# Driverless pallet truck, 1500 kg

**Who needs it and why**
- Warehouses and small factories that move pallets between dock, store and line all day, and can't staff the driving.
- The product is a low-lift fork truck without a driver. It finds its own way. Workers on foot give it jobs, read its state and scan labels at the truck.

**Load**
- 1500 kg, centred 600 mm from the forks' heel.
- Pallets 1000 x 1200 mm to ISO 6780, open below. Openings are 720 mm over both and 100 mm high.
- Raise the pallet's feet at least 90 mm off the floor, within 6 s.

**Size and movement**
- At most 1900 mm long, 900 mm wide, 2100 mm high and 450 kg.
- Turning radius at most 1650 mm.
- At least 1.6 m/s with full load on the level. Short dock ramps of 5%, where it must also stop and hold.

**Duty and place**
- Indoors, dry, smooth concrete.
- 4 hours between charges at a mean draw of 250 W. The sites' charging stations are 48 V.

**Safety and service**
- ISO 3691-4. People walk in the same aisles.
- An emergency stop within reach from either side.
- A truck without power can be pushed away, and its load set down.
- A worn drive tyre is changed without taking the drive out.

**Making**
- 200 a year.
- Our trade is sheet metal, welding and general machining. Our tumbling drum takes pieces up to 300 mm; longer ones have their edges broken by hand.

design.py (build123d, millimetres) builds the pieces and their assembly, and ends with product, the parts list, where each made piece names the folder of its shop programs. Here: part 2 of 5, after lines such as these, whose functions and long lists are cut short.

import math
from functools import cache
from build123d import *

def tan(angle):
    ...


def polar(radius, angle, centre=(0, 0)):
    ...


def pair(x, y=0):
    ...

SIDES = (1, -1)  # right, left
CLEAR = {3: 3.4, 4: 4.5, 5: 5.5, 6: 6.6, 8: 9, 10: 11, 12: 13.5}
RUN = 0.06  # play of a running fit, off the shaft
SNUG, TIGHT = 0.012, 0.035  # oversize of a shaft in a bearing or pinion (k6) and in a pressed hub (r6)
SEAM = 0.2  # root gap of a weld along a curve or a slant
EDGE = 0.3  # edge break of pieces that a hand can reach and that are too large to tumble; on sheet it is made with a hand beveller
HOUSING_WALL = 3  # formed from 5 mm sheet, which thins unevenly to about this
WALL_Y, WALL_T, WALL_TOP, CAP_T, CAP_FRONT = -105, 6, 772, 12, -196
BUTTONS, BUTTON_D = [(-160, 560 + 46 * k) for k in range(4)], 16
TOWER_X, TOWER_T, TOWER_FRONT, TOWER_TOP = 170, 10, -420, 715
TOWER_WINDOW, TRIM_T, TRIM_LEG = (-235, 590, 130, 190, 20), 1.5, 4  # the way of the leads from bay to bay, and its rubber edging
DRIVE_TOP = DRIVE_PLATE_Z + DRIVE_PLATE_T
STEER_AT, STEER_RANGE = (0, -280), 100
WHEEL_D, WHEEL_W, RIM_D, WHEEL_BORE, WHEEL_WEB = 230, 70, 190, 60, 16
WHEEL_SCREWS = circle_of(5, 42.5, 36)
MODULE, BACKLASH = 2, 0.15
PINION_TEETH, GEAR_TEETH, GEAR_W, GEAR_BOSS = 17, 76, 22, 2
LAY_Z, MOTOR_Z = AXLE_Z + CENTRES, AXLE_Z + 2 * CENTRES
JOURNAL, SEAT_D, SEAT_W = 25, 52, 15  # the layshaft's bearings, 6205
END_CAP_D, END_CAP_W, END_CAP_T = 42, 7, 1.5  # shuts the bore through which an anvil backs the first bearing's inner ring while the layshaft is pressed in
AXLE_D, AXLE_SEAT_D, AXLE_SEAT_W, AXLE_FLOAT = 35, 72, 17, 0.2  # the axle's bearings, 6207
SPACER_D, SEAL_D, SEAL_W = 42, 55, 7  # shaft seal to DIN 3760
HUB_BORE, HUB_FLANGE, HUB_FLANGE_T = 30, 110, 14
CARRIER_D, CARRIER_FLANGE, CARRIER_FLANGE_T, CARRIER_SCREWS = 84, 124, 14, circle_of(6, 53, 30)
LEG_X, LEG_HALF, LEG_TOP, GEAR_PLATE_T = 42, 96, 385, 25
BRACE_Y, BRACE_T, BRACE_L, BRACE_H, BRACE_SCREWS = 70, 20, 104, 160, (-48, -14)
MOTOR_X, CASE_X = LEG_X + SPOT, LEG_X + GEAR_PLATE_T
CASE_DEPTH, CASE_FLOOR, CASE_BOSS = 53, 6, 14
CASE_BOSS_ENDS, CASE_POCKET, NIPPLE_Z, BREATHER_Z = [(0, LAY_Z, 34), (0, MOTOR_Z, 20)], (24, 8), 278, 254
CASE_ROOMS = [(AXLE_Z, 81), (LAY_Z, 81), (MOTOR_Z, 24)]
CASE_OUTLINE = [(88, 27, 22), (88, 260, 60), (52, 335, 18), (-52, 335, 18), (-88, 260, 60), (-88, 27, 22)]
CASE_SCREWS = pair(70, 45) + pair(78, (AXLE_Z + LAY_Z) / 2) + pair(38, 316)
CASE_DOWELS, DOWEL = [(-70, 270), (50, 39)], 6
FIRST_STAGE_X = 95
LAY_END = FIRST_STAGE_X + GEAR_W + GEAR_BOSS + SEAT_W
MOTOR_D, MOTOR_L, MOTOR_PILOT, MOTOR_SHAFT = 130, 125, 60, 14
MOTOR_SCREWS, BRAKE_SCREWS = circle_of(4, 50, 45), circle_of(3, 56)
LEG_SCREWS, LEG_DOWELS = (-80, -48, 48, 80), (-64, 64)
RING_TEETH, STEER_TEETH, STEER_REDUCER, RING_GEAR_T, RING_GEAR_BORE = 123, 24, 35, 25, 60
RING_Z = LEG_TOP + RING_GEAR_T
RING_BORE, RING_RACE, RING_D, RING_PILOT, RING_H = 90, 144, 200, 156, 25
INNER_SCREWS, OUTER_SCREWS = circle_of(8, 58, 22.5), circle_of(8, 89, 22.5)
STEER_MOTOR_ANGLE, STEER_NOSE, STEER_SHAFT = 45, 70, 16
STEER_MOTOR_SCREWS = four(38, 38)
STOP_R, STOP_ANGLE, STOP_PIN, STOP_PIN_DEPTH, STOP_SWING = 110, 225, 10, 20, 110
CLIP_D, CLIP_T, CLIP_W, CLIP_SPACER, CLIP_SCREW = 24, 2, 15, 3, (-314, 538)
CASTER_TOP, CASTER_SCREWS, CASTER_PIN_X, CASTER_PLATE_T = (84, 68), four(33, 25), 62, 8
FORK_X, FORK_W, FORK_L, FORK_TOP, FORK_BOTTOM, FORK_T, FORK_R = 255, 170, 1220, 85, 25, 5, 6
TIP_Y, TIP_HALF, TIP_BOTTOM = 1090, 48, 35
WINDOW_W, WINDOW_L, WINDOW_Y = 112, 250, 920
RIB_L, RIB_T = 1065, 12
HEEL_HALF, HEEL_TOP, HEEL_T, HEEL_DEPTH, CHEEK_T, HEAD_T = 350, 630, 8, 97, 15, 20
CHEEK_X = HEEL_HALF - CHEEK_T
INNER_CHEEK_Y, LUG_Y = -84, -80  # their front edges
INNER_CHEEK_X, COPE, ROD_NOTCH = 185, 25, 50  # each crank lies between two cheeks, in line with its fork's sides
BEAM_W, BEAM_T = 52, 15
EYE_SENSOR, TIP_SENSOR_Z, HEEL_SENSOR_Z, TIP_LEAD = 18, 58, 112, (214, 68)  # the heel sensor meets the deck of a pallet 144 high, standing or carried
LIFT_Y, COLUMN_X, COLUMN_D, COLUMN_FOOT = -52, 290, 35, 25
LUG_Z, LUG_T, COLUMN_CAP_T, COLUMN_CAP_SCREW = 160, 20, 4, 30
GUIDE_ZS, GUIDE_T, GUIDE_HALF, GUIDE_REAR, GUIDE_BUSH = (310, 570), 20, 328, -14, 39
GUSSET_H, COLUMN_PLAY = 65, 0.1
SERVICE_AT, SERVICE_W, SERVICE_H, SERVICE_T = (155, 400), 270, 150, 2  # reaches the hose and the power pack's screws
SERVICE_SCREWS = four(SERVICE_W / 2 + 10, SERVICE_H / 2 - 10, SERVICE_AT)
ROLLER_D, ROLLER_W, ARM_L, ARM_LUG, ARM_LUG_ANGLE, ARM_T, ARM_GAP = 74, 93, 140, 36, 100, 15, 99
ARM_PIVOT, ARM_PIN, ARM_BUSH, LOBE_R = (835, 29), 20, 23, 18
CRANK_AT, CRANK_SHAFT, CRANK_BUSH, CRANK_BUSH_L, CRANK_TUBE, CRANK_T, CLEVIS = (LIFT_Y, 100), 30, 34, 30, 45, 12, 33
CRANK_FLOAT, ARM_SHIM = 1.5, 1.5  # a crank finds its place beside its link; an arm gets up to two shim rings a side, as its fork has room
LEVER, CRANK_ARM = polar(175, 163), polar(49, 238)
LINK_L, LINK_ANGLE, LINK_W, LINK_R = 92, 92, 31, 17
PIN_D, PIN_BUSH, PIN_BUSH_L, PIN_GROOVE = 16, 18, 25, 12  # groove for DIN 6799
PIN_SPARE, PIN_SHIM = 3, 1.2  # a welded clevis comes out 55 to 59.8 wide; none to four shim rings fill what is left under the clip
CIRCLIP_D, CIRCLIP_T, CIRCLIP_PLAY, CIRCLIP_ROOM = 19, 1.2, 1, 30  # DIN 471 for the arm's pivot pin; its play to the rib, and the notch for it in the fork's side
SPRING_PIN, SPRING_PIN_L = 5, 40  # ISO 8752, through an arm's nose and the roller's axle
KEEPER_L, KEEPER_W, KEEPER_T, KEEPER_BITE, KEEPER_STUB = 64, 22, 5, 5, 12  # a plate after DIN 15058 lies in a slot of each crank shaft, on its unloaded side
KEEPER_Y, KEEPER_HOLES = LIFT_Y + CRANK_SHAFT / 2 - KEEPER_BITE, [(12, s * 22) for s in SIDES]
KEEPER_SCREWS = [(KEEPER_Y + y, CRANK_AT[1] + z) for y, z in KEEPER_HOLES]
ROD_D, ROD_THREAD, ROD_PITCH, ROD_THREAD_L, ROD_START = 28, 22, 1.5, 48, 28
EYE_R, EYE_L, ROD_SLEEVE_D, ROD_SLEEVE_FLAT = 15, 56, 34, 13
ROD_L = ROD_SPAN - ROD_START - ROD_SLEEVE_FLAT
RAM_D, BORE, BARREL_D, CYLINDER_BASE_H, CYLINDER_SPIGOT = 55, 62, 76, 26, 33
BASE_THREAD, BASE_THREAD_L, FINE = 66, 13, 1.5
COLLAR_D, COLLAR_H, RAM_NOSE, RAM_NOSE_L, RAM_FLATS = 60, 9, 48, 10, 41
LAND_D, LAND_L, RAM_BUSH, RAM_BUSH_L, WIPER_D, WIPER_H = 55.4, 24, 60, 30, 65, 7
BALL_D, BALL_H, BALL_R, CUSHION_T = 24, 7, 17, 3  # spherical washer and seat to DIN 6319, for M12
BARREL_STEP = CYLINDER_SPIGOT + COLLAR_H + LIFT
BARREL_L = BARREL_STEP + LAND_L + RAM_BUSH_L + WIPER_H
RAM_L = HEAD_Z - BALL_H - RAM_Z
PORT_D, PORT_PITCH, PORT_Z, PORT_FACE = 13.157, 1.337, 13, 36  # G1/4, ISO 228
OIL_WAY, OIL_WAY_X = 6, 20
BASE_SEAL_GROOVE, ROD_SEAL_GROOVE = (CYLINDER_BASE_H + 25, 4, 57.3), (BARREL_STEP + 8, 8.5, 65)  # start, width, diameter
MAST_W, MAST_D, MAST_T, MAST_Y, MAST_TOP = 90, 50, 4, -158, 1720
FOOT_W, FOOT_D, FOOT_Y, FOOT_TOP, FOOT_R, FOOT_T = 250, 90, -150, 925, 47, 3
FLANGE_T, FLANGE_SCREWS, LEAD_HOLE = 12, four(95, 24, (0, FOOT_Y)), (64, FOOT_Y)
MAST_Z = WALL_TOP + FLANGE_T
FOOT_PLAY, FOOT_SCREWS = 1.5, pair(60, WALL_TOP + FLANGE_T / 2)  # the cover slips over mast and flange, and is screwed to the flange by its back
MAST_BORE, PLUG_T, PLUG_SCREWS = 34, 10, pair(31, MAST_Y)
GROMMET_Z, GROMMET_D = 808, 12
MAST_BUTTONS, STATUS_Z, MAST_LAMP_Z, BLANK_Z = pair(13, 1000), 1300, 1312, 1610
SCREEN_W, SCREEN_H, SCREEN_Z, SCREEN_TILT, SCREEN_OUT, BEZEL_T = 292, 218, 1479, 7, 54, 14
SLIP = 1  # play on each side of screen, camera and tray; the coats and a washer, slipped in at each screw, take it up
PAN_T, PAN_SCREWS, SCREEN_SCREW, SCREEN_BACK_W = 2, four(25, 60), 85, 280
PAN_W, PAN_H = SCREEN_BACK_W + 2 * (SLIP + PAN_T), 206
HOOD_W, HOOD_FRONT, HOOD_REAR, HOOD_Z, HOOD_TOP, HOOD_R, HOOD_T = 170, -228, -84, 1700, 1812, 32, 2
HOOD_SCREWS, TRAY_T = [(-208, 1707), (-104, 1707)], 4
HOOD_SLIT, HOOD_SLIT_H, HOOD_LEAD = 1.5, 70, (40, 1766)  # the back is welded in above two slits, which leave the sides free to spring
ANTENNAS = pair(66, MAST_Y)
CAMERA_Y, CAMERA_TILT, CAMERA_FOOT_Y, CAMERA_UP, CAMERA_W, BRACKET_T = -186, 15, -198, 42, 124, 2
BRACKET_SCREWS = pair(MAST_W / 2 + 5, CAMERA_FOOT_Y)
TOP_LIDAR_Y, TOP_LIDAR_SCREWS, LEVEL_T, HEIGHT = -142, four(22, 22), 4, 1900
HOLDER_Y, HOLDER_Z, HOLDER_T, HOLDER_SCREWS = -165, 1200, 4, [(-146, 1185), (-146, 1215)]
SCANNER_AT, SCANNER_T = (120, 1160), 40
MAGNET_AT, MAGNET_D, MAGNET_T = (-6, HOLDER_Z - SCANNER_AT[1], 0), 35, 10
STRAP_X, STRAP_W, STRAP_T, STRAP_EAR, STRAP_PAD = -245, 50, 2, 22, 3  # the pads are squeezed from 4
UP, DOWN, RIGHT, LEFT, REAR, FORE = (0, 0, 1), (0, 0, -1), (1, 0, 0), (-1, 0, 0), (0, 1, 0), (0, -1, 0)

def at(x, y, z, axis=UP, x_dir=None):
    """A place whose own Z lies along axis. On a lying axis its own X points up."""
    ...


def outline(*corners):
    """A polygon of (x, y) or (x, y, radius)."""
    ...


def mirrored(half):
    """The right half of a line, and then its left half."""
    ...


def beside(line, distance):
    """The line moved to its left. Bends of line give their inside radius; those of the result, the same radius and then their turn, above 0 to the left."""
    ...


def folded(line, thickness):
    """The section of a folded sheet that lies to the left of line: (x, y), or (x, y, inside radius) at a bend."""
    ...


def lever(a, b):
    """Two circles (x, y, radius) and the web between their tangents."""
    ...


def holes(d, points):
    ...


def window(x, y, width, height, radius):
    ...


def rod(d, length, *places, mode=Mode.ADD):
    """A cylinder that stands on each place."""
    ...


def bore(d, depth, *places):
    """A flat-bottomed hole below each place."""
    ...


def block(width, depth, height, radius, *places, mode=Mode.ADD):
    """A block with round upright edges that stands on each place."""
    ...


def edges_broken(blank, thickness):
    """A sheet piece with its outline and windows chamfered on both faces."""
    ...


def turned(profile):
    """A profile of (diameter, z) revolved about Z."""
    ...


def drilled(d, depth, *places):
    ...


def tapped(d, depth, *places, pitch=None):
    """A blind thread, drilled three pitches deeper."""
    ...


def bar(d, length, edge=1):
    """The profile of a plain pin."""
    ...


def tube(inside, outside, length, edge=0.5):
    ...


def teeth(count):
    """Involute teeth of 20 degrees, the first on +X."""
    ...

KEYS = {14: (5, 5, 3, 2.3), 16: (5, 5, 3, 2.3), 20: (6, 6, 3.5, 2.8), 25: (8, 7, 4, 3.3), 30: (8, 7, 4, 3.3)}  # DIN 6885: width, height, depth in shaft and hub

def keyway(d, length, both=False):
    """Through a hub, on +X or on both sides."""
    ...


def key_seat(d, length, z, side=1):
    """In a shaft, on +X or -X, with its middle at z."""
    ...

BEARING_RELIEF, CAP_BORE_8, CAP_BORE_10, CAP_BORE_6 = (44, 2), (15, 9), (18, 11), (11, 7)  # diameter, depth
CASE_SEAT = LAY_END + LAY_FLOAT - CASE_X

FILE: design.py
def make_gear_case():
    """Seated on liquid gasket, and filled with fluid grease through a nipple beside the fast pinion."""
    top = CASE_DEPTH + CASE_FLOOR
    with BuildPart() as part:
        with BuildSketch():
            add(outline(*CASE_OUTLINE))
            holes(CLEAR[6], CASE_SCREWS)
        extrude(amount=top)
        chamfer([e for f in part.faces().filter_by(Plane.XY) for e in f.outer_wire().edges()], EDGE)
        with BuildSketch(Plane.XY.offset(top)):
            add(lever(*CASE_BOSS_ENDS))
        extrude(amount=CASE_BOSS)
        chamfer(part.edges().group_by(Axis.Z)[-1], EDGE)
        for z, radius in CASE_ROOMS:
            bore(2 * radius, CASE_DEPTH, at(0, z, 0, DOWN))
        bore(SEAT_D, CASE_SEAT, at(0, LAY_Z, 0, DOWN))
        bore(BEARING_RELIEF[0], CASE_SEAT + BEARING_RELIEF[1], at(0, LAY_Z, 0, DOWN))
        bore(CASE_POCKET[0], CASE_DEPTH + CASE_POCKET[1], at(0, MOTOR_Z, 0, DOWN))
        bore(6, CASE_FLOOR + CASE_BOSS, *((0, z, top + CASE_BOSS) for z in (NIPPLE_Z, BREATHER_Z)))
        bore(*CAP_BORE_6, *((*p, top) for p in CASE_SCREWS))
        drilled(DOWEL, 13, *(at(*p, 0, DOWN) for p in CASE_DOWELS))
    return part.part


def gear_blank(count, width, bore_d):
    tip = MODULE * (count + 2)
    return [(bore_d + 1, 0), (tip, 0), (tip, width), (bore_d + 1, width), (bore_d, width - 0.5), (bore_d, 0.5)]


def with_boss(blank, d, height):
    (mouth, _), _, (_, width), _, (bore_d, _), last = blank
    return [*blank[:3], (d, width), (d, width + height - 0.5), (d - 1, width + height), (mouth, width + height), (bore_d, width + height - 0.5), last]


def toothed(blank, count, start, width):
    """A turned blank whose rim carries teeth from start over width."""
    root = MODULE * (count - 2.5) - 0.4
    with BuildPart() as part:
        add(turned([(min(d, root), z) for d, z in blank]))
        with BuildSketch(Plane.XY.offset(start)):
            add(teeth(count))
            Circle(root / 2 - 1, mode=Mode.SUBTRACT)
        extrude(amount=width)
    return part.part


PINION_W = GEAR_W + 2
GEAR = with_boss(gear_blank(GEAR_TEETH, GEAR_W, JOURNAL), 32, GEAR_BOSS)
AXLE_GEAR = with_boss(gear_blank(GEAR_TEETH, GEAR_W, HUB_BORE), SPACER_D, GEAR_BOSS)
MOTOR_PINION = gear_blank(PINION_TEETH, PINION_W, MOTOR_SHAFT)
STEER_PINION = gear_blank(STEER_TEETH, PINION_W, STEER_SHAFT)
RING_GEAR = with_boss(gear_blank(RING_TEETH, RING_GEAR_T, RING_GEAR_BORE), RING_BORE - RUN, 5)


def make_gear():
    with BuildPart() as part:
        add(toothed(GEAR, GEAR_TEETH, 0, GEAR_W))
        keyway(JOURNAL, GEAR_W + GEAR_BOSS)
    return part.part


def make_axle_gear():
    with BuildPart() as part:
        add(toothed(AXLE_GEAR, GEAR_TEETH, 0, GEAR_W))
        keyway(HUB_BORE, GEAR_W + GEAR_BOSS, both=True)
    return part.part


def make_motor_pinion():
    with BuildPart() as part:
        add(toothed(MOTOR_PINION, PINION_TEETH, 0, PINION_W))
        keyway(MOTOR_SHAFT, PINION_W)
    return part.part


def make_steering_pinion():
    with BuildPart() as part:
        add(toothed(STEER_PINION, STEER_TEETH, 0, PINION_W))
        keyway(STEER_SHAFT, PINION_W)
    return part.part


LEG_HOLES = [(LEG_X + GEAR_PLATE_T / 2, y) for y in LEG_SCREWS] + [(x, s * (BRACE_Y + BRACE_T / 2)) for s in SIDES for x in BRACE_SCREWS]
LEG_PINS = [(LEG_X + GEAR_PLATE_T / 2, y) for y in LEG_DOWELS]


def make_steering_gear():
    t = RING_GEAR_T
    with BuildPart() as part:
        add(toothed(RING_GEAR, RING_TEETH, 0, t))
        bore(CLEAR[10], t, *((*p, t) for p in LEG_HOLES))
        bore(*CAP_BORE_10, *((*p, t) for p in LEG_HOLES))
        bore(DOWEL, t, *((*p, t) for p in LEG_PINS))
        bore(8, t, *((*p, t) for p in INNER_SCREWS))
        drilled(STOP_PIN, STOP_PIN_DEPTH, (*polar(STOP_R, STOP_ANGLE), t))
    return part.part


LAY_START = CASE_X - SEAT_W
LAY_L, LAY_TEETH_Z = LAY_END - LAY_START, SEAT_W + 1
LAY_TEETH_W = FIRST_STAGE_X - LAY_START - LAY_TEETH_Z
LAY_KEY, GEAR_KEY_L, PINION_KEY_L = FIRST_STAGE_X + 12 - LAY_START, 20, 20
LAY_TIP, SEAT = MODULE * (PINION_TEETH + 2), JOURNAL + SNUG
LAYSHAFT = [(0, 0), (SEAT - 2, 0), (SEAT, 1), (SEAT, SEAT_W), (28.4, SEAT_W), (28.4, LAY_TEETH_Z), (LAY_TIP, LAY_TEETH_Z),
            (LAY_TIP, LAY_TEETH_Z + LAY_TEETH_W), (SEAT, LAY_TEETH_Z + LAY_TEETH_W), (SEAT, LAY_L - 1), (SEAT - 2, LAY_L), (0, LAY_L)]


def make_layshaft():
    with BuildPart() as part:
        add(toothed(LAYSHAFT, PINION_TEETH, LAY_TEETH_Z, LAY_TEETH_W))
        key_seat(JOURNAL, GEAR_KEY_L, LAY_KEY)
    return part.part


FLANGE_X = WHEEL_WEB - WHEEL_W / 2
CARRIER_X, AXLE_END = FLANGE_X + HUB_FLANGE_T + 3, CASE_X + GEAR_BOSS + GEAR_W
AXLE_KEY_X = AXLE_END - 0.2 - GEAR_KEY_L / 2
OPEN_SEAT = (HUB_BORE, GEAR_KEY_L + 12, AXLE_KEY_X + 2)  # runs out at the end, for a square key on each side
AXLE_ENDS = (2 - WHEEL_W / 2, AXLE_END - 0.5)
AXLE_SEAT, HUB_SEAT = AXLE_D + SNUG, HUB_BORE + TIGHT
AXLE = [(0, AXLE_ENDS[0]), (WHEEL_BORE - 2, AXLE_ENDS[0]), (WHEEL_BORE - RUN, AXLE_ENDS[0] + 1), (WHEEL_BORE - RUN, FLANGE_X), (HUB_FLANGE, FLANGE_X),
        (HUB_FLANGE, FLANGE_X + HUB_FLANGE_T), (SPACER_D + 8, FLANGE_X + HUB_FLANGE_T), (SPACER_D + 2, CARRIER_X), (AXLE_SEAT, CARRIER_X), (AXLE_SEAT, CASE_X - 1.5),
        (AXLE_SEAT - 2, CASE_X - 0.5), (HUB_SEAT, CASE_X - 0.5), (HUB_SEAT, AXLE_ENDS[1] - 1), (HUB_SEAT - 2, AXLE_ENDS[1]), (0, AXLE_ENDS[1])]


def make_axle():
    """In one piece with the wheel's flange."""
    with BuildPart() as part:
        add(turned(AXLE))
        for side in SIDES:
            key_seat(*OPEN_SEAT, side)
        tapped(10, 20, (0, 0, AXLE_ENDS[1]))
        bore(10, HUB_FLANGE_T, *((*p, FLANGE_X + HUB_FLANGE_T) for p in WHEEL_SCREWS))
    return part.part


SPACER = tube(AXLE_D + 0.1, SPACER_D, CASE_X - CARRIER_X - 2 * AXLE_SEAT_W)
SHOULDERS = (CARRIER_X + AXLE_SEAT_W, CASE_X - AXLE_SEAT_W - AXLE_FLOAT)
CARRIER_BORE = AXLE_SEAT_D - 0.02  # N7
CARRIER = [(AXLE_SEAT_D + 1, CARRIER_X), (CARRIER_D - 2, CARRIER_X), (CARRIER_D, CARRIER_X + 1), (CARRIER_D, MOTOR_X - CARRIER_FLANGE_T),
           (CARRIER_FLANGE, MOTOR_X - CARRIER_FLANGE_T), (CARRIER_FLANGE, MOTOR_X), (CARRIER_D - RUN, MOTOR_X), (CARRIER_D - RUN, CASE_X - 1), (CARRIER_D - 2, CASE_X),
           (AXLE_SEAT_D + 1, CASE_X), (CARRIER_BORE, CASE_X - 0.5), (CARRIER_BORE, SHOULDERS[1]), (SEAL_D + 1, SHOULDERS[1]), (SEAL_D, SHOULDERS[1] - 0.5),
           (SEAL_D, SHOULDERS[0]), (CARRIER_BORE, SHOULDERS[0]), (CARRIER_BORE, CARRIER_X + 0.5)]


def make_hub_carrier():
    """Holds both of the axle's bearings. The second is pressed in by both rings until it meets the spacer, and stays clear of its shoulder."""
    with BuildPart() as part:
        add(turned(CARRIER))
        bore(8, CARRIER_FLANGE_T, *((*p, MOTOR_X) for p in CARRIER_SCREWS))
    return part.part


def make_axle_spacer():
    return turned(SPACER)


# ---------------------------------------------------------------- fork frame and linkage


def heel_blank():
    half = ROD_NOTCH / 2
    top = FORK_TOP - FORK_T
    notch = [(FORK_X - half, FORK_BOTTOM), (FORK_X - half, top, 8), (FORK_X + half, top, 8), (FORK_X + half, FORK_BOTTOM)]
    with BuildPart() as part:
        with BuildSketch():
            add(outline(*mirrored([*notch, (HEEL_HALF, FORK_BOTTOM), (HEEL_HALF, HEEL_TOP)])))
            holes(EYE_SENSOR, [(0, HEEL_SENSOR_Z)])
            holes(GROMMET_D, pair(*TIP_LEAD))
            window(*SERVICE_AT, SERVICE_W, SERVICE_H, 20)
            holes(4, SERVICE_SCREWS)
        extrude(amount=HEEL_T)
    return part.part


def make_heel_plate():
    return edges_broken(heel_blank(), HEEL_T)


def cover_blank():
    with BuildPart() as part:
        with BuildSketch():
            with Locations(SERVICE_AT):
                RectangleRounded(SERVICE_W + 40, SERVICE_H + 20, 10)
            holes(CLEAR[4] + 0.5, SERVICE_SCREWS)
        extrude(amount=SERVICE_T)
    return part.part


def make_service_cover():
    return edges_broken(cover_blank(), SERVICE_T)


def cheek_blank():
    """Its straight front edge keeps one narrow gap to the bulkhead through the whole lift, so that nothing closes on a finger."""
    with BuildPart() as part:
        with BuildSketch():
            add(outline((-HEEL_T, FORK_BOTTOM), (-HEEL_T, HEEL_TOP), (-HEEL_DEPTH, HEEL_TOP), (-HEEL_DEPTH, FORK_BOTTOM, 15)))
            holes(CRANK_SHAFT, [CRANK_AT])
        extrude(amount=CHEEK_T)
    return part.part


def make_cheek():
    return edges_broken(cheek_blank(), CHEEK_T)


def make_inner_cheek():
    """Its front is cut back for the push rod's pin; the tip sensor's lead passes the cope at its top."""
    front, back, (y, z) = INNER_CHEEK_Y, -HEEL_T, CRANK_AT
    with BuildPart() as part:
        with BuildSketch():
            add(outline((back, FORK_BOTTOM), (back, LUG_Z - COPE), (back - COPE, LUG_Z), (front + 10, LUG_Z), (front, z + 20, 30), (front, z - 18, 10),
                        (back - BEAM_W, z - 30, 8), (back - BEAM_W, FORK_BOTTOM)))
            holes(CRANK_SHAFT, [(y, z)])
            holes(6, KEEPER_SCREWS)
        extrude(amount=CHEEK_T)
    return part.part


def beam_blank():
    """Ties the two forks' roots together."""
    with BuildPart() as part:
        with BuildSketch():
            Rectangle(2 * INNER_CHEEK_X, BEAM_W)
        extrude(amount=BEAM_T)
    return part.part


def make_heel_beam():
    return edges_broken(beam_blank(), BEAM_T)


COLUMN_CAP_HOLES = [(s * COLUMN_X + x, LIFT_Y) for s in SIDES for x in (COLUMN_CAP_SCREW, -COLUMN_CAP_SCREW)]


def head_blank():
    with BuildPart() as part:
        with BuildSketch():
            add(outline(*mirrored([(CHEEK_X, -HEEL_DEPTH), (CHEEK_X, -HEEL_T)])))
            holes(COLUMN_D, pair(COLUMN_X, LIFT_Y))
            holes(CLEAR[12], [(0, LIFT_Y)])
            holes(6, COLUMN_CAP_HOLES)
        extrude(amount=HEAD_T)
    return part.part


def make_head_plate():
    return edges_broken(head_blank(), HEAD_T)


def make_column_lug():
    with BuildPart() as part:
        with BuildSketch():
            add(outline((CHEEK_X, -HEEL_T), (INNER_CHEEK_X, -HEEL_T), (INNER_CHEEK_X, LUG_Y, 5), (CHEEK_X, LUG_Y)))
            holes(COLUMN_FOOT, [(COLUMN_X, LIFT_Y)])
        extrude(amount=LUG_T)
    return part.part


COLUMN_L = HEEL_TOP - LUG_Z - 0.3
COLUMN = [(0, 1), (COLUMN_FOOT - 2, 1), (COLUMN_FOOT - COLUMN_PLAY, 2), (COLUMN_FOOT - COLUMN_PLAY, LUG_T), (COLUMN_D - 2, LUG_T), (COLUMN_D - COLUMN_PLAY, LUG_T + 1),
          (COLUMN_D - COLUMN_PLAY, COLUMN_L - 1), (COLUMN_D - 2, COLUMN_L), (0, COLUMN_L)]


def make_column():
    return turned(COLUMN)


def make_column_cap():
    with BuildPart() as part:
        with BuildSketch():
            RectangleRounded(2 * COLUMN_CAP_SCREW + 22, 44, 12)
            holes(CLEAR[6], pair(COLUMN_CAP_SCREW))
        extrude(amount=COLUMN_CAP_T)
    return part.part


def lobe(start, end):
    """The lower edge of a fork's side, which drops round the arm's pivot."""
    y, z = ARM_PIVOT
    return [(start, FORK_BOTTOM), (y - 55, FORK_BOTTOM, 20), (y - 22, z - LOBE_R, 20), (y + 22, z - LOBE_R, 20), (y + 55, FORK_BOTTOM, 20), (end, FORK_BOTTOM)]


def fork_blank():
    with BuildPart() as part:
        with BuildSketch(Plane.XZ):
            add(folded(mirrored([(FORK_W / 2, 0), (FORK_W / 2, FORK_TOP, FORK_R)]), FORK_T))
        extrude(amount=-TIP_Y)
        with BuildSketch(Plane.YZ):
            add(outline(*lobe(0, TIP_Y), (TIP_Y, FORK_TOP + 1), (0, FORK_TOP + 1)))
            with Locations((ARM_PIVOT[0], ARM_PIVOT[1] - LOBE_R)):
                SlotCenterToCenter(2 * LOBE_R, CIRCLIP_ROOM, rotation=90, mode=Mode.SUBTRACT)
        extrude(amount=FORK_W, both=True, mode=Mode.INTERSECT)
        block(WINDOW_W, WINDOW_L, FORK_T, 12, (0, WINDOW_Y, FORK_TOP - FORK_T), mode=Mode.SUBTRACT)
    return part.part


def make_fork():
    return edges_broken(fork_blank(), FORK_T)


NOSE_LINE = mirrored([(FORK_W / 2, TIP_Y), (FORK_W / 2, TIP_Y + 40, 8), (TIP_HALF, FORK_L, 14)])


def make_nose():
    with BuildPart() as part:
        with BuildSketch():
            add(folded(NOSE_LINE, FORK_T))
        extrude(amount=FORK_TOP - FORK_T - TIP_BOTTOM)
        bore(EYE_SENSOR, FORK_T, at(0, FORK_L, TIP_SENSOR_Z - TIP_BOTTOM, REAR))
    return part.part


def make_tip_plate():
    with BuildPart() as part:
        with BuildSketch():
            add(outline(*((*c[:2], c[2] + FORK_T - 2) if len(c) == 4 else c[:2] for c in beside(NOSE_LINE, 2))))
        extrude(amount=FORK_T)
    return part.part


def rib_blank():
    y, z = ARM_PIVOT
    top = FORK_TOP - FORK_T - FORK_R - 2
    with BuildPart() as part:
        with BuildSketch():
            add(outline(*lobe(0, RIB_L), (RIB_L, top, 5), (0, top)))
            holes(ARM_PIN, [ARM_PIVOT])
        extrude(amount=RIB_T)
        bore(6, LOBE_R, at(y, z - LOBE_R, RIB_T / 2, FORE))
    return part.part


def make_fork_rib():
    return edges_broken(rib_blank(), RIB_T)


ARM_NOSE, ARM_EAR = 22, 14
ARM_EAR_TOP = at(*polar(ARM_LUG + ARM_EAR, ARM_LUG_ANGLE), ARM_T / 2, (*polar(1, ARM_LUG_ANGLE), 0))  # the set screw of the push rod's pin lies across its thrust
ARM_NOSE_TOP = at(ARM_L, ARM_NOSE, ARM_T / 2, REAR)
TIE_START, TIE_W, TIE_T = 40, 52, 15


def make_arm_plate():
    lug = polar(ARM_LUG, ARM_LUG_ANGLE)
    with BuildPart() as part:
        with BuildSketch():
            add(lever((0, 0, LOBE_R), (ARM_L, 0, ARM_NOSE)))
            add(lever((0, 0, LOBE_R), (*lug, ARM_EAR)))
            add(lever((ARM_L, 0, ARM_NOSE), (*lug, ARM_EAR)))
            holes(ARM_BUSH, [(0, 0)])
            holes(PIN_D, [lug])
            holes(ARM_PIN, [(ARM_L, 0)])
        extrude(amount=ARM_T)
        bore(SPRING_PIN, 2 * ARM_NOSE + 4, ARM_NOSE_TOP * Pos(0, 0, 2))
        bore(6, ARM_EAR, ARM_EAR_TOP)
    return part.part


def make_arm_tie():
    with BuildPart() as part:
        with BuildSketch():
            Rectangle(ARM_GAP, TIE_W)
        extrude(amount=TIE_T)
    return part.part


ARM_W = ARM_GAP + 2 * ARM_T
CIRCLIP_X, PIVOT_L = FORK_W / 2 - FORK_T + CIRCLIP_PLAY, FORK_W - 1
PIVOT_PIN = bar(ARM_PIN - RUN, PIVOT_L, 0.5)
PIVOT_GROOVES = [(PIVOT_L / 2 + z, CIRCLIP_T + 0.1, CIRCLIP_D) for z in (CIRCLIP_X, -CIRCLIP_X - CIRCLIP_T - 0.1)]
ROLLER_AXLE = bar(ARM_PIN - 0.04, ARM_W)
ROD_PIN = bar(PIN_D - RUN, ARM_W)
CRANK_SHAFT_L = HEEL_HALF - INNER_CHEEK_X + KEEPER_STUB
CRANK_SHAFT_BAR = bar(CRANK_SHAFT - RUN, CRANK_SHAFT_L, 1.5)
KEEPER_SLOT, KEEPER_SLOT_W = (KEEPER_Y - LIFT_Y - 0.5, 0, KEEPER_STUB - KEEPER_T / 2), KEEPER_T + 1  # the middle of its floor
CLEVIS_W = CLEVIS + 2 * CRANK_T
PIN_GRIP = CLEVIS_W + PIN_SPARE
LINK_PIN = [(0, -3), (21, -3), (22, -2.5), (22, 0), (PIN_D - RUN, 0), (PIN_D - RUN, PIN_GRIP + 4), (PIN_D - 2, PIN_GRIP + 5), (0, PIN_GRIP + 5)]
PIN_CLIP_GROOVE = (PIN_GRIP, 1.35, PIN_GROOVE)


def groove(start, width, d, to):
    """From the diameter d of its floor to the diameter to."""
    add(turned([(d, start), (to, start), (to, start + width), (d, start + width)]), mode=Mode.SUBTRACT)


def make_pivot_pin():
    """A circlip outside each rib keeps it in its place, and two set screws on its soft ends keep it from turning."""
    with BuildPart() as part:
        add(turned(PIVOT_PIN))
        for ring in PIVOT_GROOVES:
            groove(*ring, ARM_PIN + 1)
    return part.part


def make_roller_axle():
    with BuildPart() as part:
        add(turned(ROLLER_AXLE))
        bore(SPRING_PIN, ARM_PIN, at(ARM_PIN / 2, 0, ARM_W - ARM_T / 2, RIGHT))
    return part.part


def make_rod_pin():
    return turned(ROD_PIN)


def make_crank_shaft():
    with BuildPart() as part:
        add(turned(CRANK_SHAFT_BAR))
        block(KEEPER_SLOT_W, CRANK_SHAFT, 10, 0, at(*KEEPER_SLOT, RIGHT), mode=Mode.SUBTRACT)
    return part.part


def make_shaft_keeper():
    with BuildPart() as part:
        with BuildSketch():
            with Locations((KEEPER_W / 2, 0)):
                RectangleRounded(KEEPER_W, KEEPER_L, 4)
            holes(CLEAR[6], KEEPER_HOLES)
        extrude(amount=KEEPER_T)
    return part.part


def make_link_pin():
    with BuildPart() as part:
        add(turned(LINK_PIN))
        groove(*PIN_CLIP_GROOVE, PIN_D + 1)
    return part.part


CRANK_ENDS = (INNER_CHEEK_X + CHEEK_T + CRANK_FLOAT, CHEEK_X - CRANK_FLOAT)
CRANK_L = CRANK_ENDS[1] - CRANK_ENDS[0]
CRANK_TUBE_PROFILE = [(CRANK_BUSH + 1, 0), (CRANK_TUBE, 0), (CRANK_TUBE, CRANK_L), (CRANK_BUSH + 1, CRANK_L), (CRANK_BUSH, CRANK_L - 0.5), (CRANK_BUSH, 0.5)]


def make_crank_tube():
    """One bore for both bushes, sized after the plates are welded on."""
    return turned(CRANK_TUBE_PROFILE)


def make_crank_plate():
    with BuildPart() as part:
        with BuildSketch():
            add(lever((0, 0, 36), (*LEVER, 20)))
            add(lever((0, 0, 36), (*CRANK_ARM, 19)))
            holes(CRANK_TUBE + 2 * SEAM, [(0, 0)])
            holes(PIN_D, [LEVER, CRANK_ARM])
        extrude(amount=CRANK_T)
    return part.part


def make_link():
    with BuildPart() as part:
        with BuildSketch():
            add(lever((0, 0, LINK_R), (LINK_L, 0, LINK_R)))
            holes(PIN_BUSH, [(0, 0), (LINK_L, 0)])
        extrude(amount=LINK_W)
    return part.part


EYE_THREAD_L = EYE_L - ROD_START + 4
EYE_OUTLINE = [(-EYE_R, EYE_R, 12), (-EYE_R, -EYE_R, 12), (EYE_L, -EYE_R), (EYE_L, EYE_R)]


def make_rod_eye():
    with BuildPart() as part:
        with BuildSketch():
            add(outline(*EYE_OUTLINE))
            holes(PIN_BUSH, [(0, 0)])
        extrude(amount=LINK_W)
        tapped(ROD_THREAD, EYE_THREAD_L, at(EYE_L, 0, LINK_W / 2, RIGHT), pitch=ROD_PITCH)
    return part.part


PUSH_ROD = [(0, 0), (ROD_THREAD - 3, 0), (ROD_THREAD, 1.5), (ROD_THREAD, ROD_THREAD_L + 4), (ROD_D, ROD_THREAD_L + 7), (ROD_D, ROD_L), (0, ROD_L)]
ROD_SLEEVE_L = ARM_GAP - 1
ROD_SLEEVE = tube(PIN_BUSH, ROD_SLEEVE_D, ROD_SLEEVE_L)

def make_push_rod():
    return turned(PUSH_ROD)


def make_rod_sleeve():
    with BuildPart() as part:
        add(turned(ROD_SLEEVE))
        block(ROD_D + 7, ROD_SLEEVE_D, 10, 0, at(ROD_SLEEVE_FLAT, 0, ROD_SLEEVE_L / 2, RIGHT), mode=Mode.SUBTRACT)
    return part.part


# ---------------------------------------------------------------- cylinder

BASE_TOP = CYLINDER_BASE_H + CYLINDER_SPIGOT
CYLINDER_BASE = [(0, 0), (BARREL_D - 2, 0), (BARREL_D, 1), (BARREL_D, CYLINDER_BASE_H), (BASE_THREAD, CYLINDER_BASE_H), (BASE_THREAD, CYLINDER_BASE_H + BASE_THREAD_L),
                 (BORE - RUN, CYLINDER_BASE_H + BASE_THREAD_L + 2), (BORE - RUN, BASE_TOP - 1), (BORE - 2, BASE_TOP), (0, BASE_TOP)]
BASE_RELIEF, SPANNER_HOLES = (CYLINDER_BASE_H, 3, BASE_THREAD - 2.3), [(0, 28), (0, -28)]


def make_cylinder_base():
    """Screwed into the barrel, so that no weld draws the bore."""
    with BuildPart() as part:
        add(turned(CYLINDER_BASE))
        groove(*BASE_RELIEF, BASE_THREAD + 1)
        groove(*BASE_SEAL_GROOVE, BORE)
        bore(22, 5, at(PORT_FACE + 5, 0, PORT_Z, RIGHT))
        tapped(PORT_D, 13, at(PORT_FACE, 0, PORT_Z, RIGHT), pitch=PORT_PITCH)
        drilled(OIL_WAY, BASE_TOP - PORT_Z, (OIL_WAY_X, 0, BASE_TOP))
        tapped(10, 18, at(0, 0, 0, DOWN))
        drilled(6, 6, *(at(*p, 0, DOWN) for p in SPANNER_HOLES))
    return part.part


BUSH_Z, BLEED_Z = BARREL_STEP + LAND_L, BARREL_STEP - 6
BARREL = [(BASE_THREAD, 0), (BARREL_D, 0), (BARREL_D, BARREL_L), (WIPER_D + 1, BARREL_L), (WIPER_D, BARREL_L - 0.5), (WIPER_D, BARREL_L - WIPER_H),
          (RAM_BUSH + 1, BARREL_L - WIPER_H), (RAM_BUSH, BARREL_L - WIPER_H - 0.5), (RAM_BUSH, BUSH_Z), (LAND_D, BUSH_Z), (LAND_D, BARREL_STEP), (BORE, BARREL_STEP),
          (BORE, BASE_THREAD_L + 10), (BASE_THREAD - FINE, BASE_THREAD_L + 6), (BASE_THREAD, BASE_THREAD_L + 6)]


def make_cylinder_barrel():
    """Its head carries the rod's seal, bush and wiper; the step under it ends the stroke."""
    with BuildPart() as part:
        add(turned(BARREL))
        groove(*ROD_SEAL_GROOVE, RAM_D)
        bore(8, 10, at(BARREL_D / 2, 0, BLEED_Z, RIGHT))
    return part.part


RAM = [(0, 0), (BALL_D, 0), (BALL_D + 2, 1), (COLLAR_D - 2, 1), (COLLAR_D, 2), (COLLAR_D, COLLAR_H), (RAM_D - RUN, COLLAR_H), (RAM_D - RUN, RAM_L - RAM_NOSE_L - 6),
       (RAM_NOSE, RAM_L - RAM_NOSE_L), (RAM_NOSE, RAM_L - 1), (RAM_NOSE - 2, RAM_L), (0, RAM_L)]


def make_piston_rod():
    """The plunger. It rests on a small pad, so that the oil gets under it."""
    with BuildPart() as part:
        add(turned(RAM))
        block(RAM_NOSE_L, RAM_NOSE, RAM_NOSE, 0, *(at(s * RAM_FLATS / 2, 0, RAM_L - RAM_NOSE_L / 2, (s, 0, 0)) for s in SIDES), mode=Mode.SUBTRACT)
        tapped(10, 18, (0, 0, RAM_L))
    return part.part


# ---------------------------------------------------------------- mast


def make_mast():
    with BuildPart() as part:
        with BuildSketch():
            RectangleRounded(MAST_W, MAST_D, 2 * MAST_T)
            RectangleRounded(MAST_W - 2 * MAST_T, MAST_D - 2 * MAST_T, MAST_T, mode=Mode.SUBTRACT)
        extrude(amount=MAST_TOP - MAST_Z)
        front = [(BUTTON_D, p) for p in MAST_BUTTONS] + [(8, (0, STATUS_Z)), (20, (0, SCREEN_Z))] + [(4, (x, SCREEN_Z + z)) for x, z in PAN_SCREWS]
        for d, (x, z) in front:
            bore(d, MAST_T, at(x, -MAST_D / 2, z - MAST_Z, FORE))
        bore(8, MAST_T, *(at(s * MAST_W / 2, 0, MAST_LAMP_Z - MAST_Z, (s, 0, 0)) for s in SIDES))
        bore(4, MAST_T, *(at(MAST_W / 2, y - MAST_Y, z - MAST_Z, RIGHT) for y, z in HOLDER_SCREWS))
        bore(6, MAST_T, at(MAST_W / 2, 0, BLANK_Z - MAST_Z, RIGHT))
    return part.part


FLANGE_W, FLANGE_D, FLANGE_REAR = FOOT_W - 2 * (FOOT_T + FOOT_PLAY), FOOT_D - 2 * (FOOT_T + FOOT_PLAY) + 1, FOOT_Y + FOOT_D / 2 - FOOT_T


def make_mast_flange():
    with BuildPart() as part:
        with BuildSketch():
            with Locations((0, FLANGE_REAR - FLANGE_D / 2)):
                RectangleRounded(FLANGE_W, FLANGE_D, 4)
            holes(CLEAR[10], FLANGE_SCREWS)
            holes(MAST_BORE, [(0, MAST_Y)])
            holes(14, [LEAD_HOLE])
        extrude(amount=FLANGE_T)
        tapped(4, 10, *(at(x, FLANGE_REAR, z - WALL_TOP, REAR) for x, z in FOOT_SCREWS))
    return part.part


def make_mast_plug():
    with BuildPart() as part:
        with BuildSketch():
            with Locations((0, MAST_Y)):
                RectangleRounded(MAST_W - 2 * (MAST_T + SEAM), MAST_D - 2 * (MAST_T + SEAM), MAST_T + 1)
            holes(6, PLUG_SCREWS)
            holes(24, [(0, MAST_Y)])
        extrude(amount=PLUG_T)
    return part.part


def arch(width, bottom, top, radius):
    return mirrored([(width / 2, bottom), (width / 2, top, radius)])


def make_foot_wrap():
    height = FOOT_TOP - WALL_TOP
    with BuildPart() as part:
        with BuildSketch(Plane.XZ):
            add(folded(arch(FOOT_W, 0, height, FOOT_R), FOOT_T))
        extrude(amount=FOOT_D / 2, both=True)
        block(MAST_W + 2 * FOOT_PLAY, MAST_D + 2 * FOOT_PLAY, FOOT_T, 2 * MAST_T, (0, MAST_Y - FOOT_Y, height - FOOT_T), mode=Mode.SUBTRACT)
        bore(GROMMET_D, FOOT_T, at(FOOT_W / 2, 0, GROMMET_Z - WALL_TOP, RIGHT))
    return part.part


def make_foot_face():
    with BuildPart() as part:
        with BuildSketch():
            add(outline(*arch(FOOT_W - 2 * (FOOT_T + SEAM), WALL_TOP, FOOT_TOP - FOOT_T - SEAM, FOOT_R - SEAM)))
        extrude(amount=FOOT_T)
    return part.part


def make_foot_back():
    with BuildPart() as part:
        add(make_foot_face())
        bore(CLEAR[4] + 1, FOOT_T, *((*p, FOOT_T) for p in FOOT_SCREWS))
    return part.part


SCREEN_SEAT = Pos(0, 0, SCREEN_OUT) * Rot(-SCREEN_TILT, 0, 0)  # the back of the bezel, on the pan
SCREEN_SCREWS = [at(s * PAN_W / 2, y, -11, (s, 0, 0)) for s in SIDES for y in (SCREEN_SCREW, -SCREEN_SCREW)]


def make_screen_pan():
    def rise(y):
        return SCREEN_OUT - y * tan(SCREEN_TILT) - 0.5

    side, end = PAN_H / 2 - 2 * PAN_T - 0.5, PAN_W / 2 - 2 * PAN_T - 0.5
    with BuildPart() as part:
        with BuildSketch(Plane.XZ):
            add(folded(mirrored([(-PAN_W / 2, 2 * SCREEN_OUT), (-PAN_W / 2, 0, PAN_T)]), PAN_T))
        extrude(amount=side, both=True)
        with BuildSketch(Plane.YZ):
            add(outline((-side, -1), (side, -1), (side, rise(side)), (-side, rise(-side))))
        extrude(amount=PAN_W, both=True, mode=Mode.INTERSECT)
        with BuildSketch(Plane.YZ):
            add(folded([(-PAN_H / 2, rise(PAN_T - PAN_H / 2)), (-PAN_H / 2, 0, PAN_T), (PAN_H / 2, 0, PAN_T), (PAN_H / 2, rise(PAN_H / 2))], PAN_T))
        extrude(amount=end, both=True)
        bore(CLEAR[4] + 0.5, PAN_T, *((*p, PAN_T) for p in PAN_SCREWS))
        bore(24, PAN_T, (0, 0, PAN_T))
        bore(CLEAR[4] + 0.5, PAN_T, *(SCREEN_SEAT * p for p in SCREEN_SCREWS))
    return part.part


TRAY_W, TRAY_TOP = HOOD_W - 2 * (HOOD_T + SLIP), MAST_TOP + TRAY_T


def make_head_tray():
    with BuildPart() as part:
        with BuildSketch(Plane.XZ.offset(-HOOD_FRONT - 4)):
            add(folded(arch(TRAY_W, 0, TRAY_TOP - HOOD_Z, TRAY_T), TRAY_T))
        extrude(amount=HOOD_FRONT - HOOD_REAR + 8)
        for d, points in ((CLEAR[6], PLUG_SCREWS), (24, [(0, MAST_Y)]), (4, BRACKET_SCREWS), (6, ANTENNAS)):
            bore(d, TRAY_T, *((*p, TRAY_TOP - HOOD_Z) for p in points))
        bore(4, TRAY_T, *(at(s * TRAY_W / 2, y, z - HOOD_Z, (s, 0, 0)) for s in SIDES for y, z in HOOD_SCREWS))
    return part.part


TOP_LIDAR_HOLES = [(x, TOP_LIDAR_Y + y) for x, y in TOP_LIDAR_SCREWS]


def make_hood():
    height = HOOD_TOP - HOOD_Z
    with BuildPart() as part:
        with BuildSketch(Plane.XZ.offset(-HOOD_FRONT)):
            add(folded(arch(HOOD_W, 0, height, HOOD_R), HOOD_T))
        extrude(amount=HOOD_FRONT - HOOD_REAR)
        bore(CLEAR[4], HOOD_T, *((*p, height) for p in TOP_LIDAR_HOLES))
        bore(CLEAR[4] + 0.5, HOOD_T, *(at(s * HOOD_W / 2, y, z - HOOD_Z, (s, 0, 0)) for s in SIDES for y, z in HOOD_SCREWS))
    return part.part


def make_hood_back():
    x, z = HOOD_W / 2 - HOOD_T - SEAM, HOOD_Z + HOOD_SLIT_H
    with BuildPart() as part:
        with BuildSketch():
            add(outline(*mirrored([(x - HOOD_SLIT, HOOD_Z), (x - HOOD_SLIT, z), (x, z + HOOD_SLIT), (x, HOOD_TOP - HOOD_T - SEAM, HOOD_R - SEAM)])))
            holes(GROMMET_D, [HOOD_LEAD])
        extrude(amount=HOOD_T)
    return part.part


def make_lidar_plate():
    with BuildPart() as part:
        with BuildSketch():
            RectangleRounded(66, 66, 6)
            holes(CLEAR[4], TOP_LIDAR_SCREWS)
        extrude(amount=LEVEL_T)
    return part.part


CAMERA_SEAT = Pos(0, CAMERA_Y, 0) * Rot(90 + CAMERA_TILT, 0, 0) * Pos(0, CAMERA_UP, 0)  # the camera's back, above the tray
CAMERA_SCREWS = [at(s * CAMERA_W / 2, y, 13, (s, 0, 0)) for s in SIDES for y in (8, -8)]


def make_camera_bracket():
    half, top = CAMERA_W / 2 + SLIP + BRACKET_T, CAMERA_UP + 12
    with BuildPart() as part:
        with BuildSketch(Plane.XZ.offset(-CAMERA_FOOT_Y)):
            add(folded(mirrored([(-half, top), (-half, 0, BRACKET_T)]), BRACKET_T))
        extrude(amount=24, both=True)
        with BuildSketch(Plane.YZ):
            add(outline((CAMERA_FOOT_Y + 20, -1), (CAMERA_FOOT_Y + 20, 14, 10), (CAMERA_FOOT_Y, top, 8), (CAMERA_FOOT_Y - 23, top, 8), (CAMERA_FOOT_Y - 23, -1)))
        extrude(amount=half, both=True, mode=Mode.INTERSECT)
        bore(CLEAR[4], BRACKET_T, *((*p, BRACKET_T) for p in BRACKET_SCREWS), *(CAMERA_SEAT * p * Pos(0, 0, SLIP + BRACKET_T) for p in CAMERA_SCREWS))
    return part.part


def make_scanner_holder():
    with BuildPart() as part:
        with BuildSketch():
            add(folded([(MAST_W / 2, MAST_Y + 21), (MAST_W / 2, HOLDER_Y, HOLDER_T), (SCANNER_AT[0] + 20, HOLDER_Y)], HOLDER_T))
        extrude(amount=26, both=True)
        bore(CLEAR[4], HOLDER_T, *(at(MAST_W / 2 + HOLDER_T, y, z - HOLDER_Z, RIGHT) for y, z in HOLDER_SCREWS))
    return part.part


# ---------------------------------------------------------------- standard parts


def hexagon(flats, height, *places, mode=Mode.ADD):
    with BuildPart() as part:
        with BuildSketch():
            RegularPolygon(flats / 2, 6, major_radius=False)
        extrude(amount=height)
    with Locations(*places):
        add(part.part, mode=mode)


def shank(d, length):
    lead = min(0.12 * d, 0.6)
    return [(0, -length), (d - 2 * lead, -length), (d, lead - length), (d, 0)]


@cache
def make_cap_screw(d, length):
    """ISO 4762."""
    head, key = {3: (5.5, 2.5), 4: (7, 3), 5: (8.5, 4), 6: (10, 5), 8: (13, 6), 10: (16, 8), 12: (18, 10)}[d]
    with BuildPart() as part:
        add(turned([*shank(d, length), (head, 0), (head, 0.9 * d), (0.9 * head, d), (0, d)]))
        hexagon(key, d, (0, 0, 0.45 * d), mode=Mode.SUBTRACT)
    return part.part


@cache
def make_button_screw(d, length):
    """ISO 7380."""
    head, height, key = {3: (5.7, 1.65, 2), 4: (7.6, 2.2, 2.5), 6: (10.5, 3.3, 4), 10: (17.5, 5.5, 6)}[d]
    with BuildPart() as part:
        add(turned([*shank(d, length), (head, 0), (head, 0.15 * height), (0.9 * head, 0.4 * height), (1.25 * key, height), (0, height)]))
        hexagon(key, height, (0, 0, 0.35 * height), mode=Mode.SUBTRACT)
    return part.part


def make_set_screw(d, length):
    """ISO 4026."""
    with BuildPart() as part:
        add(turned([*shank(d, length), (0, 0)]))
        hexagon(d / 2, d, (0, 0, -0.39 * length), mode=Mode.SUBTRACT)
    return part.part


def make_nut(d, flats, height):
    with BuildPart() as part:
        hexagon(flats, height, (0, 0, 0))
        rod(d, height, (0, 0, 0), mode=Mode.SUBTRACT)
    return part.part


def make_ring(inside, outside, height):
    with BuildPart() as part:
        with BuildSketch():
            Circle(outside / 2)
            Circle(inside / 2, mode=Mode.SUBTRACT)
        extrude(amount=height)
    return part.part


def make_gap_washer():
    """ISO 7089 M4."""
    return make_ring(4.3, 9, 0.8)


def make_bush(inside, outside, length):
    return turned(tube(inside, outside, length, 0.4))


def make_guide_bush():
    return turned([(COLUMN_D, -24), (GUIDE_BUSH - 1, -24), (GUIDE_BUSH, -23), (GUIDE_BUSH, 0), (47, 0), (47, 2), (COLUMN_D, 2)])


def make_dowel(d, length):
    return turned(bar(d, length, d / 10))


def make_key(d, length):
    width, height, _, _ = KEYS[d]
    with BuildPart() as part:
        with BuildSketch():
            SlotOverall(length, width)
        extrude(amount=height)
    return part.part


def make_square_key(d, length):
    width, height, _, _ = KEYS[d]
    with BuildPart() as part:
        block(length, width, height, 0, (0, 0, 0))
    return part.part


def make_e_clip():
    with BuildPart() as part:
        with BuildSketch():
            Circle(11.5)
            Circle(PIN_GROOVE / 2, mode=Mode.SUBTRACT)
            Polygon((0, 5), (12, 6), (12, -6), (0, -5), align=None, mode=Mode.SUBTRACT)
        extrude(amount=1.3)
    return part.part


def make_circlip():
    """DIN 471, as it sits in its groove."""
    eyes = [(CIRCLIP_D / 2 + 2, s * 3.2) for s in SIDES]
    with BuildPart() as part:
        with BuildSketch():
            with Locations((-0.5, 0)):
                Circle(CIRCLIP_D / 2 + 2.1)
            with Locations(*eyes):
                Circle(2.2)
            holes(2, eyes)
            Circle(CIRCLIP_D / 2, mode=Mode.SUBTRACT)
            Rectangle(CIRCLIP_D, 2.4, align=(Align.MIN, Align.CENTER), mode=Mode.SUBTRACT)
        extrude(amount=CIRCLIP_T)
    return part.part


def make_spring_pin():
    """ISO 8752, as it sits in its hole."""
    with BuildPart() as part:
        add(turned(tube(SPRING_PIN - 2, SPRING_PIN, SPRING_PIN_L)))
        block(SPRING_PIN, 0.6, SPRING_PIN_L, 0, (SPRING_PIN / 2, 0, 0), mode=Mode.SUBTRACT)
    return part.part


def make_o_ring(inside, cord):
    with BuildPart() as part:
        Torus((inside + cord) / 2, cord / 2)
    return part.part


def make_eye_bolt():
    """M10; its ring turns into the pull of the sling."""
    with BuildPart() as part:
        add(turned([*shank(10, 15), (25, 0), (25, 4), (16, 8), (0, 8)]))
        with Locations(Pos(0, 0, 22.6) * Rot(90, 0, 0)):
            Torus(17.5, 5)
    return part.part


def make_shoulder_screw():
    """ISO 7379."""
    length = GUIDE_T + BALL_H + CUSHION_T
    with BuildPart() as part:
        add(turned([*shank(10, length + 16)[:3], (10, -length), (12, -length), (12, 0), (18, 0), (18, 8), (16, 9), (0, 9)]))
        hexagon(6, 6, (0, 0, 4), mode=Mode.SUBTRACT)
    return part.part


BALL_CENTRE = (0, 0, BALL_H + 11)


def make_ball_seat():
    with BuildPart() as part:
        add(make_ring(14.2, BALL_D, 5))
        with Locations(BALL_CENTRE):
            Sphere(BALL_R, mode=Mode.SUBTRACT)
    return part.part


def make_ball_washer():
    """DIN 6319 C, drawn where it lies in its seat."""
    with BuildPart() as part:
        add(make_ring(13, BALL_D, BALL_H))
        with Locations(BALL_CENTRE):
            Sphere(BALL_R, mode=Mode.INTERSECT)
    return part.part


def make_rod_seal():
    """A U-ring, whose lips stand a little over its groove and its rod."""
    d = ROD_SEAL_GROOVE[2]
    return turned([(RAM_D - 0.9, 0), (RAM_D + 2, 0), (RAM_D + 4, 4), (d - 4, 4), (d - 2, 0), (d + 0.8, 0), (d, 3), (d, 8), (RAM_D, 8), (RAM_D, 3)])


def make_end_cap():
    """For a bore to DIN 3760; its hollow side goes in first."""
    inside = END_CAP_D - 2 * END_CAP_T
    return turned([(0, 0), (END_CAP_D, 0), (END_CAP_D, END_CAP_W - 1), (END_CAP_D - 1, END_CAP_W), (inside, END_CAP_W), (inside, END_CAP_T), (0, END_CAP_T)])


def make_grease_nipple():
    with BuildPart() as part:
        add(turned([*shank(6, 5.5), (6, 3), (4.2, 4), (4.2, 5.5), (6.5, 7), (6.5, 8), (4, 10), (0, 10)]))
        hexagon(7, 3, (0, 0, 0))
    return part.part


def make_breather():
    with BuildPart() as part:
        add(turned([*shank(6, 6), (6, 4), (8, 4), (7, 9), (0, 9)]))
        hexagon(10, 4, (0, 0, 0))
    return part.part


def make_magnet():
    with BuildPart() as part:
        rod(MAGNET_D, MAGNET_T, (0, 0, 0))
    return part.part


def make_grommet(d, wall, lip=2):
    return turned([(d - 6, -wall - 2), (d + 2 * lip, -wall - 2), (d + 2 * lip, -wall), (d, -wall), (d, 0), (d + 6, 0), (d + 4, 3), (d - 6, 3)])


def make_window_trim():
    """A length of U-section, pushed on round a tower's window."""
    _, _, width, height, radius = TOWER_WINDOW
    with BuildPart() as part:
        block(width, height, TOWER_T, radius, (0, 0, 0))
        block(width + 2 * TRIM_LEG, height + 2 * TRIM_LEG, TRIM_T, radius + TRIM_LEG, (0, 0, -TRIM_T), (0, 0, TOWER_T))
        block(width - 2 * TRIM_T, height - 2 * TRIM_T, TOWER_T + 2 * TRIM_T, radius - TRIM_T, (0, 0, -TRIM_T), mode=Mode.SUBTRACT)
    return part.part


def make_cable_clip():
    """DIN 3016, with its rubber lining."""
    radius, screw = CLIP_D / 2 + CLIP_T, CLIP_SCREW[0] - STEER_AT[1]
    with BuildPart() as part:
        with BuildSketch():
            Circle(radius)
            Polygon((-radius, 0), (-radius, screw - 8), (CLIP_T - radius, screw - 8), (CLIP_T - radius, 0), align=None)
            Circle(CLIP_D / 2, mode=Mode.SUBTRACT)
        extrude(amount=CLIP_W / 2, both=True)
        bore(CLEAR[6], CLIP_T, at(CLIP_T - radius, screw, 0, RIGHT))
    return part.part


def make_shoulder_washer():
    return turned([(6.4, -HOUSING_WALL), (7.6, -HOUSING_WALL), (7.6, 0), (14, 0), (14, 1), (6.4, 1)])


def make_strap_pad():
    with BuildPart() as part:
        block(STRAP_W - 6, STRAP_W - 6, STRAP_PAD, 4, (0, 0, 0))
    return part.part


# ---------------------------------------------------------------- bought units

MOTOR_NOSE = FIRST_STAGE_X - 1 - MOTOR_X
BRAKE_D, BRAKE_L, BRAKE_BORE, BRAKE_HUB_L, BRAKE_KEY_L = 127, 48, 20, 20, 16
BRAKE_KEY_Z = -MOTOR_L - BRAKE_HUB_L / 2


def make_traction_motor():
    with BuildPart() as part:
        add(turned([(22.2, 5), (MOTOR_PILOT - RUN, 5), (MOTOR_PILOT - RUN, 0), (MOTOR_D, 0), (MOTOR_D, -18), (MOTOR_D - 4, -18), (MOTOR_D - 4, 16 - MOTOR_L),
                    (MOTOR_D, 16 - MOTOR_L), (MOTOR_D, 4 - MOTOR_L), (MOTOR_D - 8, -MOTOR_L), (22.2, -MOTOR_L), (22.2, 22 - MOTOR_L), (76, 22 - MOTOR_L),
                    (76, -22), (22.2, -22)]))
        block(44, 40, 16, 4, at(MOTOR_D / 2 - 8, 0, -MOTOR_X, RIGHT))
        bore(8, 17, *((*p, 0) for p in MOTOR_SCREWS))
        bore(6, 15, *(at(*p, -MOTOR_L, DOWN) for p in BRAKE_SCREWS))
    return part.part


def make_traction_rotor():
    tail, end = -MOTOR_L - BRAKE_HUB_L, MOTOR_NOSE + PINION_W - 0.5
    with BuildPart() as part:
        add(turned([(0, tail), (BRAKE_BORE - 1, tail), (BRAKE_BORE - 0.02, tail + 0.5), (BRAKE_BORE - 0.02, -MOTOR_L), (22, -MOTOR_L), (22, 23 - MOTOR_L),
                    (74.6, 23 - MOTOR_L), (74.6, -23), (22, -23), (22, MOTOR_NOSE), (MOTOR_SHAFT + SNUG, MOTOR_NOSE),
                    (MOTOR_SHAFT + SNUG, end - 0.5), (MOTOR_SHAFT - 1, end), (0, end)]))
        key_seat(MOTOR_SHAFT, PINION_KEY_L, MOTOR_NOSE + PINION_W / 2)
        key_seat(BRAKE_BORE, BRAKE_KEY_L, BRAKE_KEY_Z)
        bore(5, 13, (0, 0, end))
    return part.part


def make_brake():
    with BuildPart() as part:
        add(turned([(34, 0), (BRAKE_D, 0), (BRAKE_D, BRAKE_L - 1), (BRAKE_D - 2, BRAKE_L), (0, BRAKE_L), (0, 24), (34, 24), (34, 14.3), (98, 14.3), (98, 4.7), (34, 4.7)]))
        bore(CLEAR[6], BRAKE_L, *((*p, BRAKE_L) for p in BRAKE_SCREWS))
    return part.part


def make_brake_disc():
    with BuildPart() as part:
        add(turned([(BRAKE_BORE, 0), (32, 0), (32, 5), (95, 5), (95, 14), (32, 14), (32, BRAKE_HUB_L), (BRAKE_BORE, BRAKE_HUB_L)]))
        keyway(BRAKE_BORE, BRAKE_HUB_L)
    return part.part


def make_tyre():
    with BuildPart() as part:
        add(make_ring(RIM_D, WHEEL_D, WHEEL_W))
        fillet(part.edges().filter_by(GeomType.CIRCLE).group_by(SortBy.RADIUS)[-1], 6)
    return part.part


def make_wheel_centre():
    with BuildPart() as part:
        add(turned([(WHEEL_BORE, 0), (RIM_D, 0), (RIM_D, WHEEL_W), (RIM_D - 18, WHEEL_W), (RIM_D - 30, WHEEL_WEB), (WHEEL_BORE, WHEEL_WEB)]))
        bore(CLEAR[10], WHEEL_WEB, *((*p, WHEEL_WEB) for p in WHEEL_SCREWS))
    return part.part


def make_slewing_inner():
    with BuildPart() as part:
        add(make_ring(RING_BORE, RING_RACE - 0.1, RING_H))
        bore(CLEAR[8], RING_H, *((*p, RING_H) for p in INNER_SCREWS))
    return part.part


def make_slewing_outer():
    with BuildPart() as part:
        add(turned([(RING_RACE + 0.1, -RING_H), (RING_D, -RING_H), (RING_D, 0), (RING_PILOT - RUN, 0), (RING_PILOT - RUN, 4), (RING_PILOT - 2, 5), (RING_RACE + 0.1, 5)]))
        bore(8, RING_H, *((*p, 0) for p in OUTER_SCREWS))
    return part.part


STEER_DROP = DRIVE_TOP - RING_Z  # from the gearbox's flange to the pinion


def make_steering_motor():
    with BuildPart() as part:
        rod(STEER_NOSE - RUN, STEER_DROP - 4, (0, 0, 4 - STEER_DROP))
        block(92, 92, 10, 7, (0, 0, 0))
        rod(78, 62, (0, 0, 10))
        block(60, 60, 105, 7, (0, 0, 72))
        rod(54, 28, (0, 0, 177))
        block(24, 24, 12, 3, at(-30, 0, 155, LEFT))
        bore(CLEAR[6], 10, *((*p, 10) for p in STEER_MOTOR_SCREWS))
        rod(25.1, 40, (0, 0, 4 - STEER_DROP), mode=Mode.SUBTRACT)
    return part.part


def make_steering_output():
    with BuildPart() as part:
        add(turned([(0, 0.5), (STEER_SHAFT - 1, 0.5), (STEER_SHAFT + SNUG, 1), (STEER_SHAFT + SNUG, PINION_W), (25, PINION_W), (25, PINION_W + 43.8), (0, PINION_W + 43.8)]))
        key_seat(STEER_SHAFT, PINION_KEY_L, PINION_W / 2)
        bore(5, 13, at(0, 0, 0.5, DOWN))
    return part.part


def make_caster_top():
    with BuildPart() as part:
        block(*CASTER_TOP, 4, 8, (0, 0, -4))
        rod(56, 6, (0, 0, -10))
        rod(20, 7, (0, 0, -17))
        bore(CLEAR[6], 4, *((*p, 0) for p in CASTER_SCREWS))
    return part.part
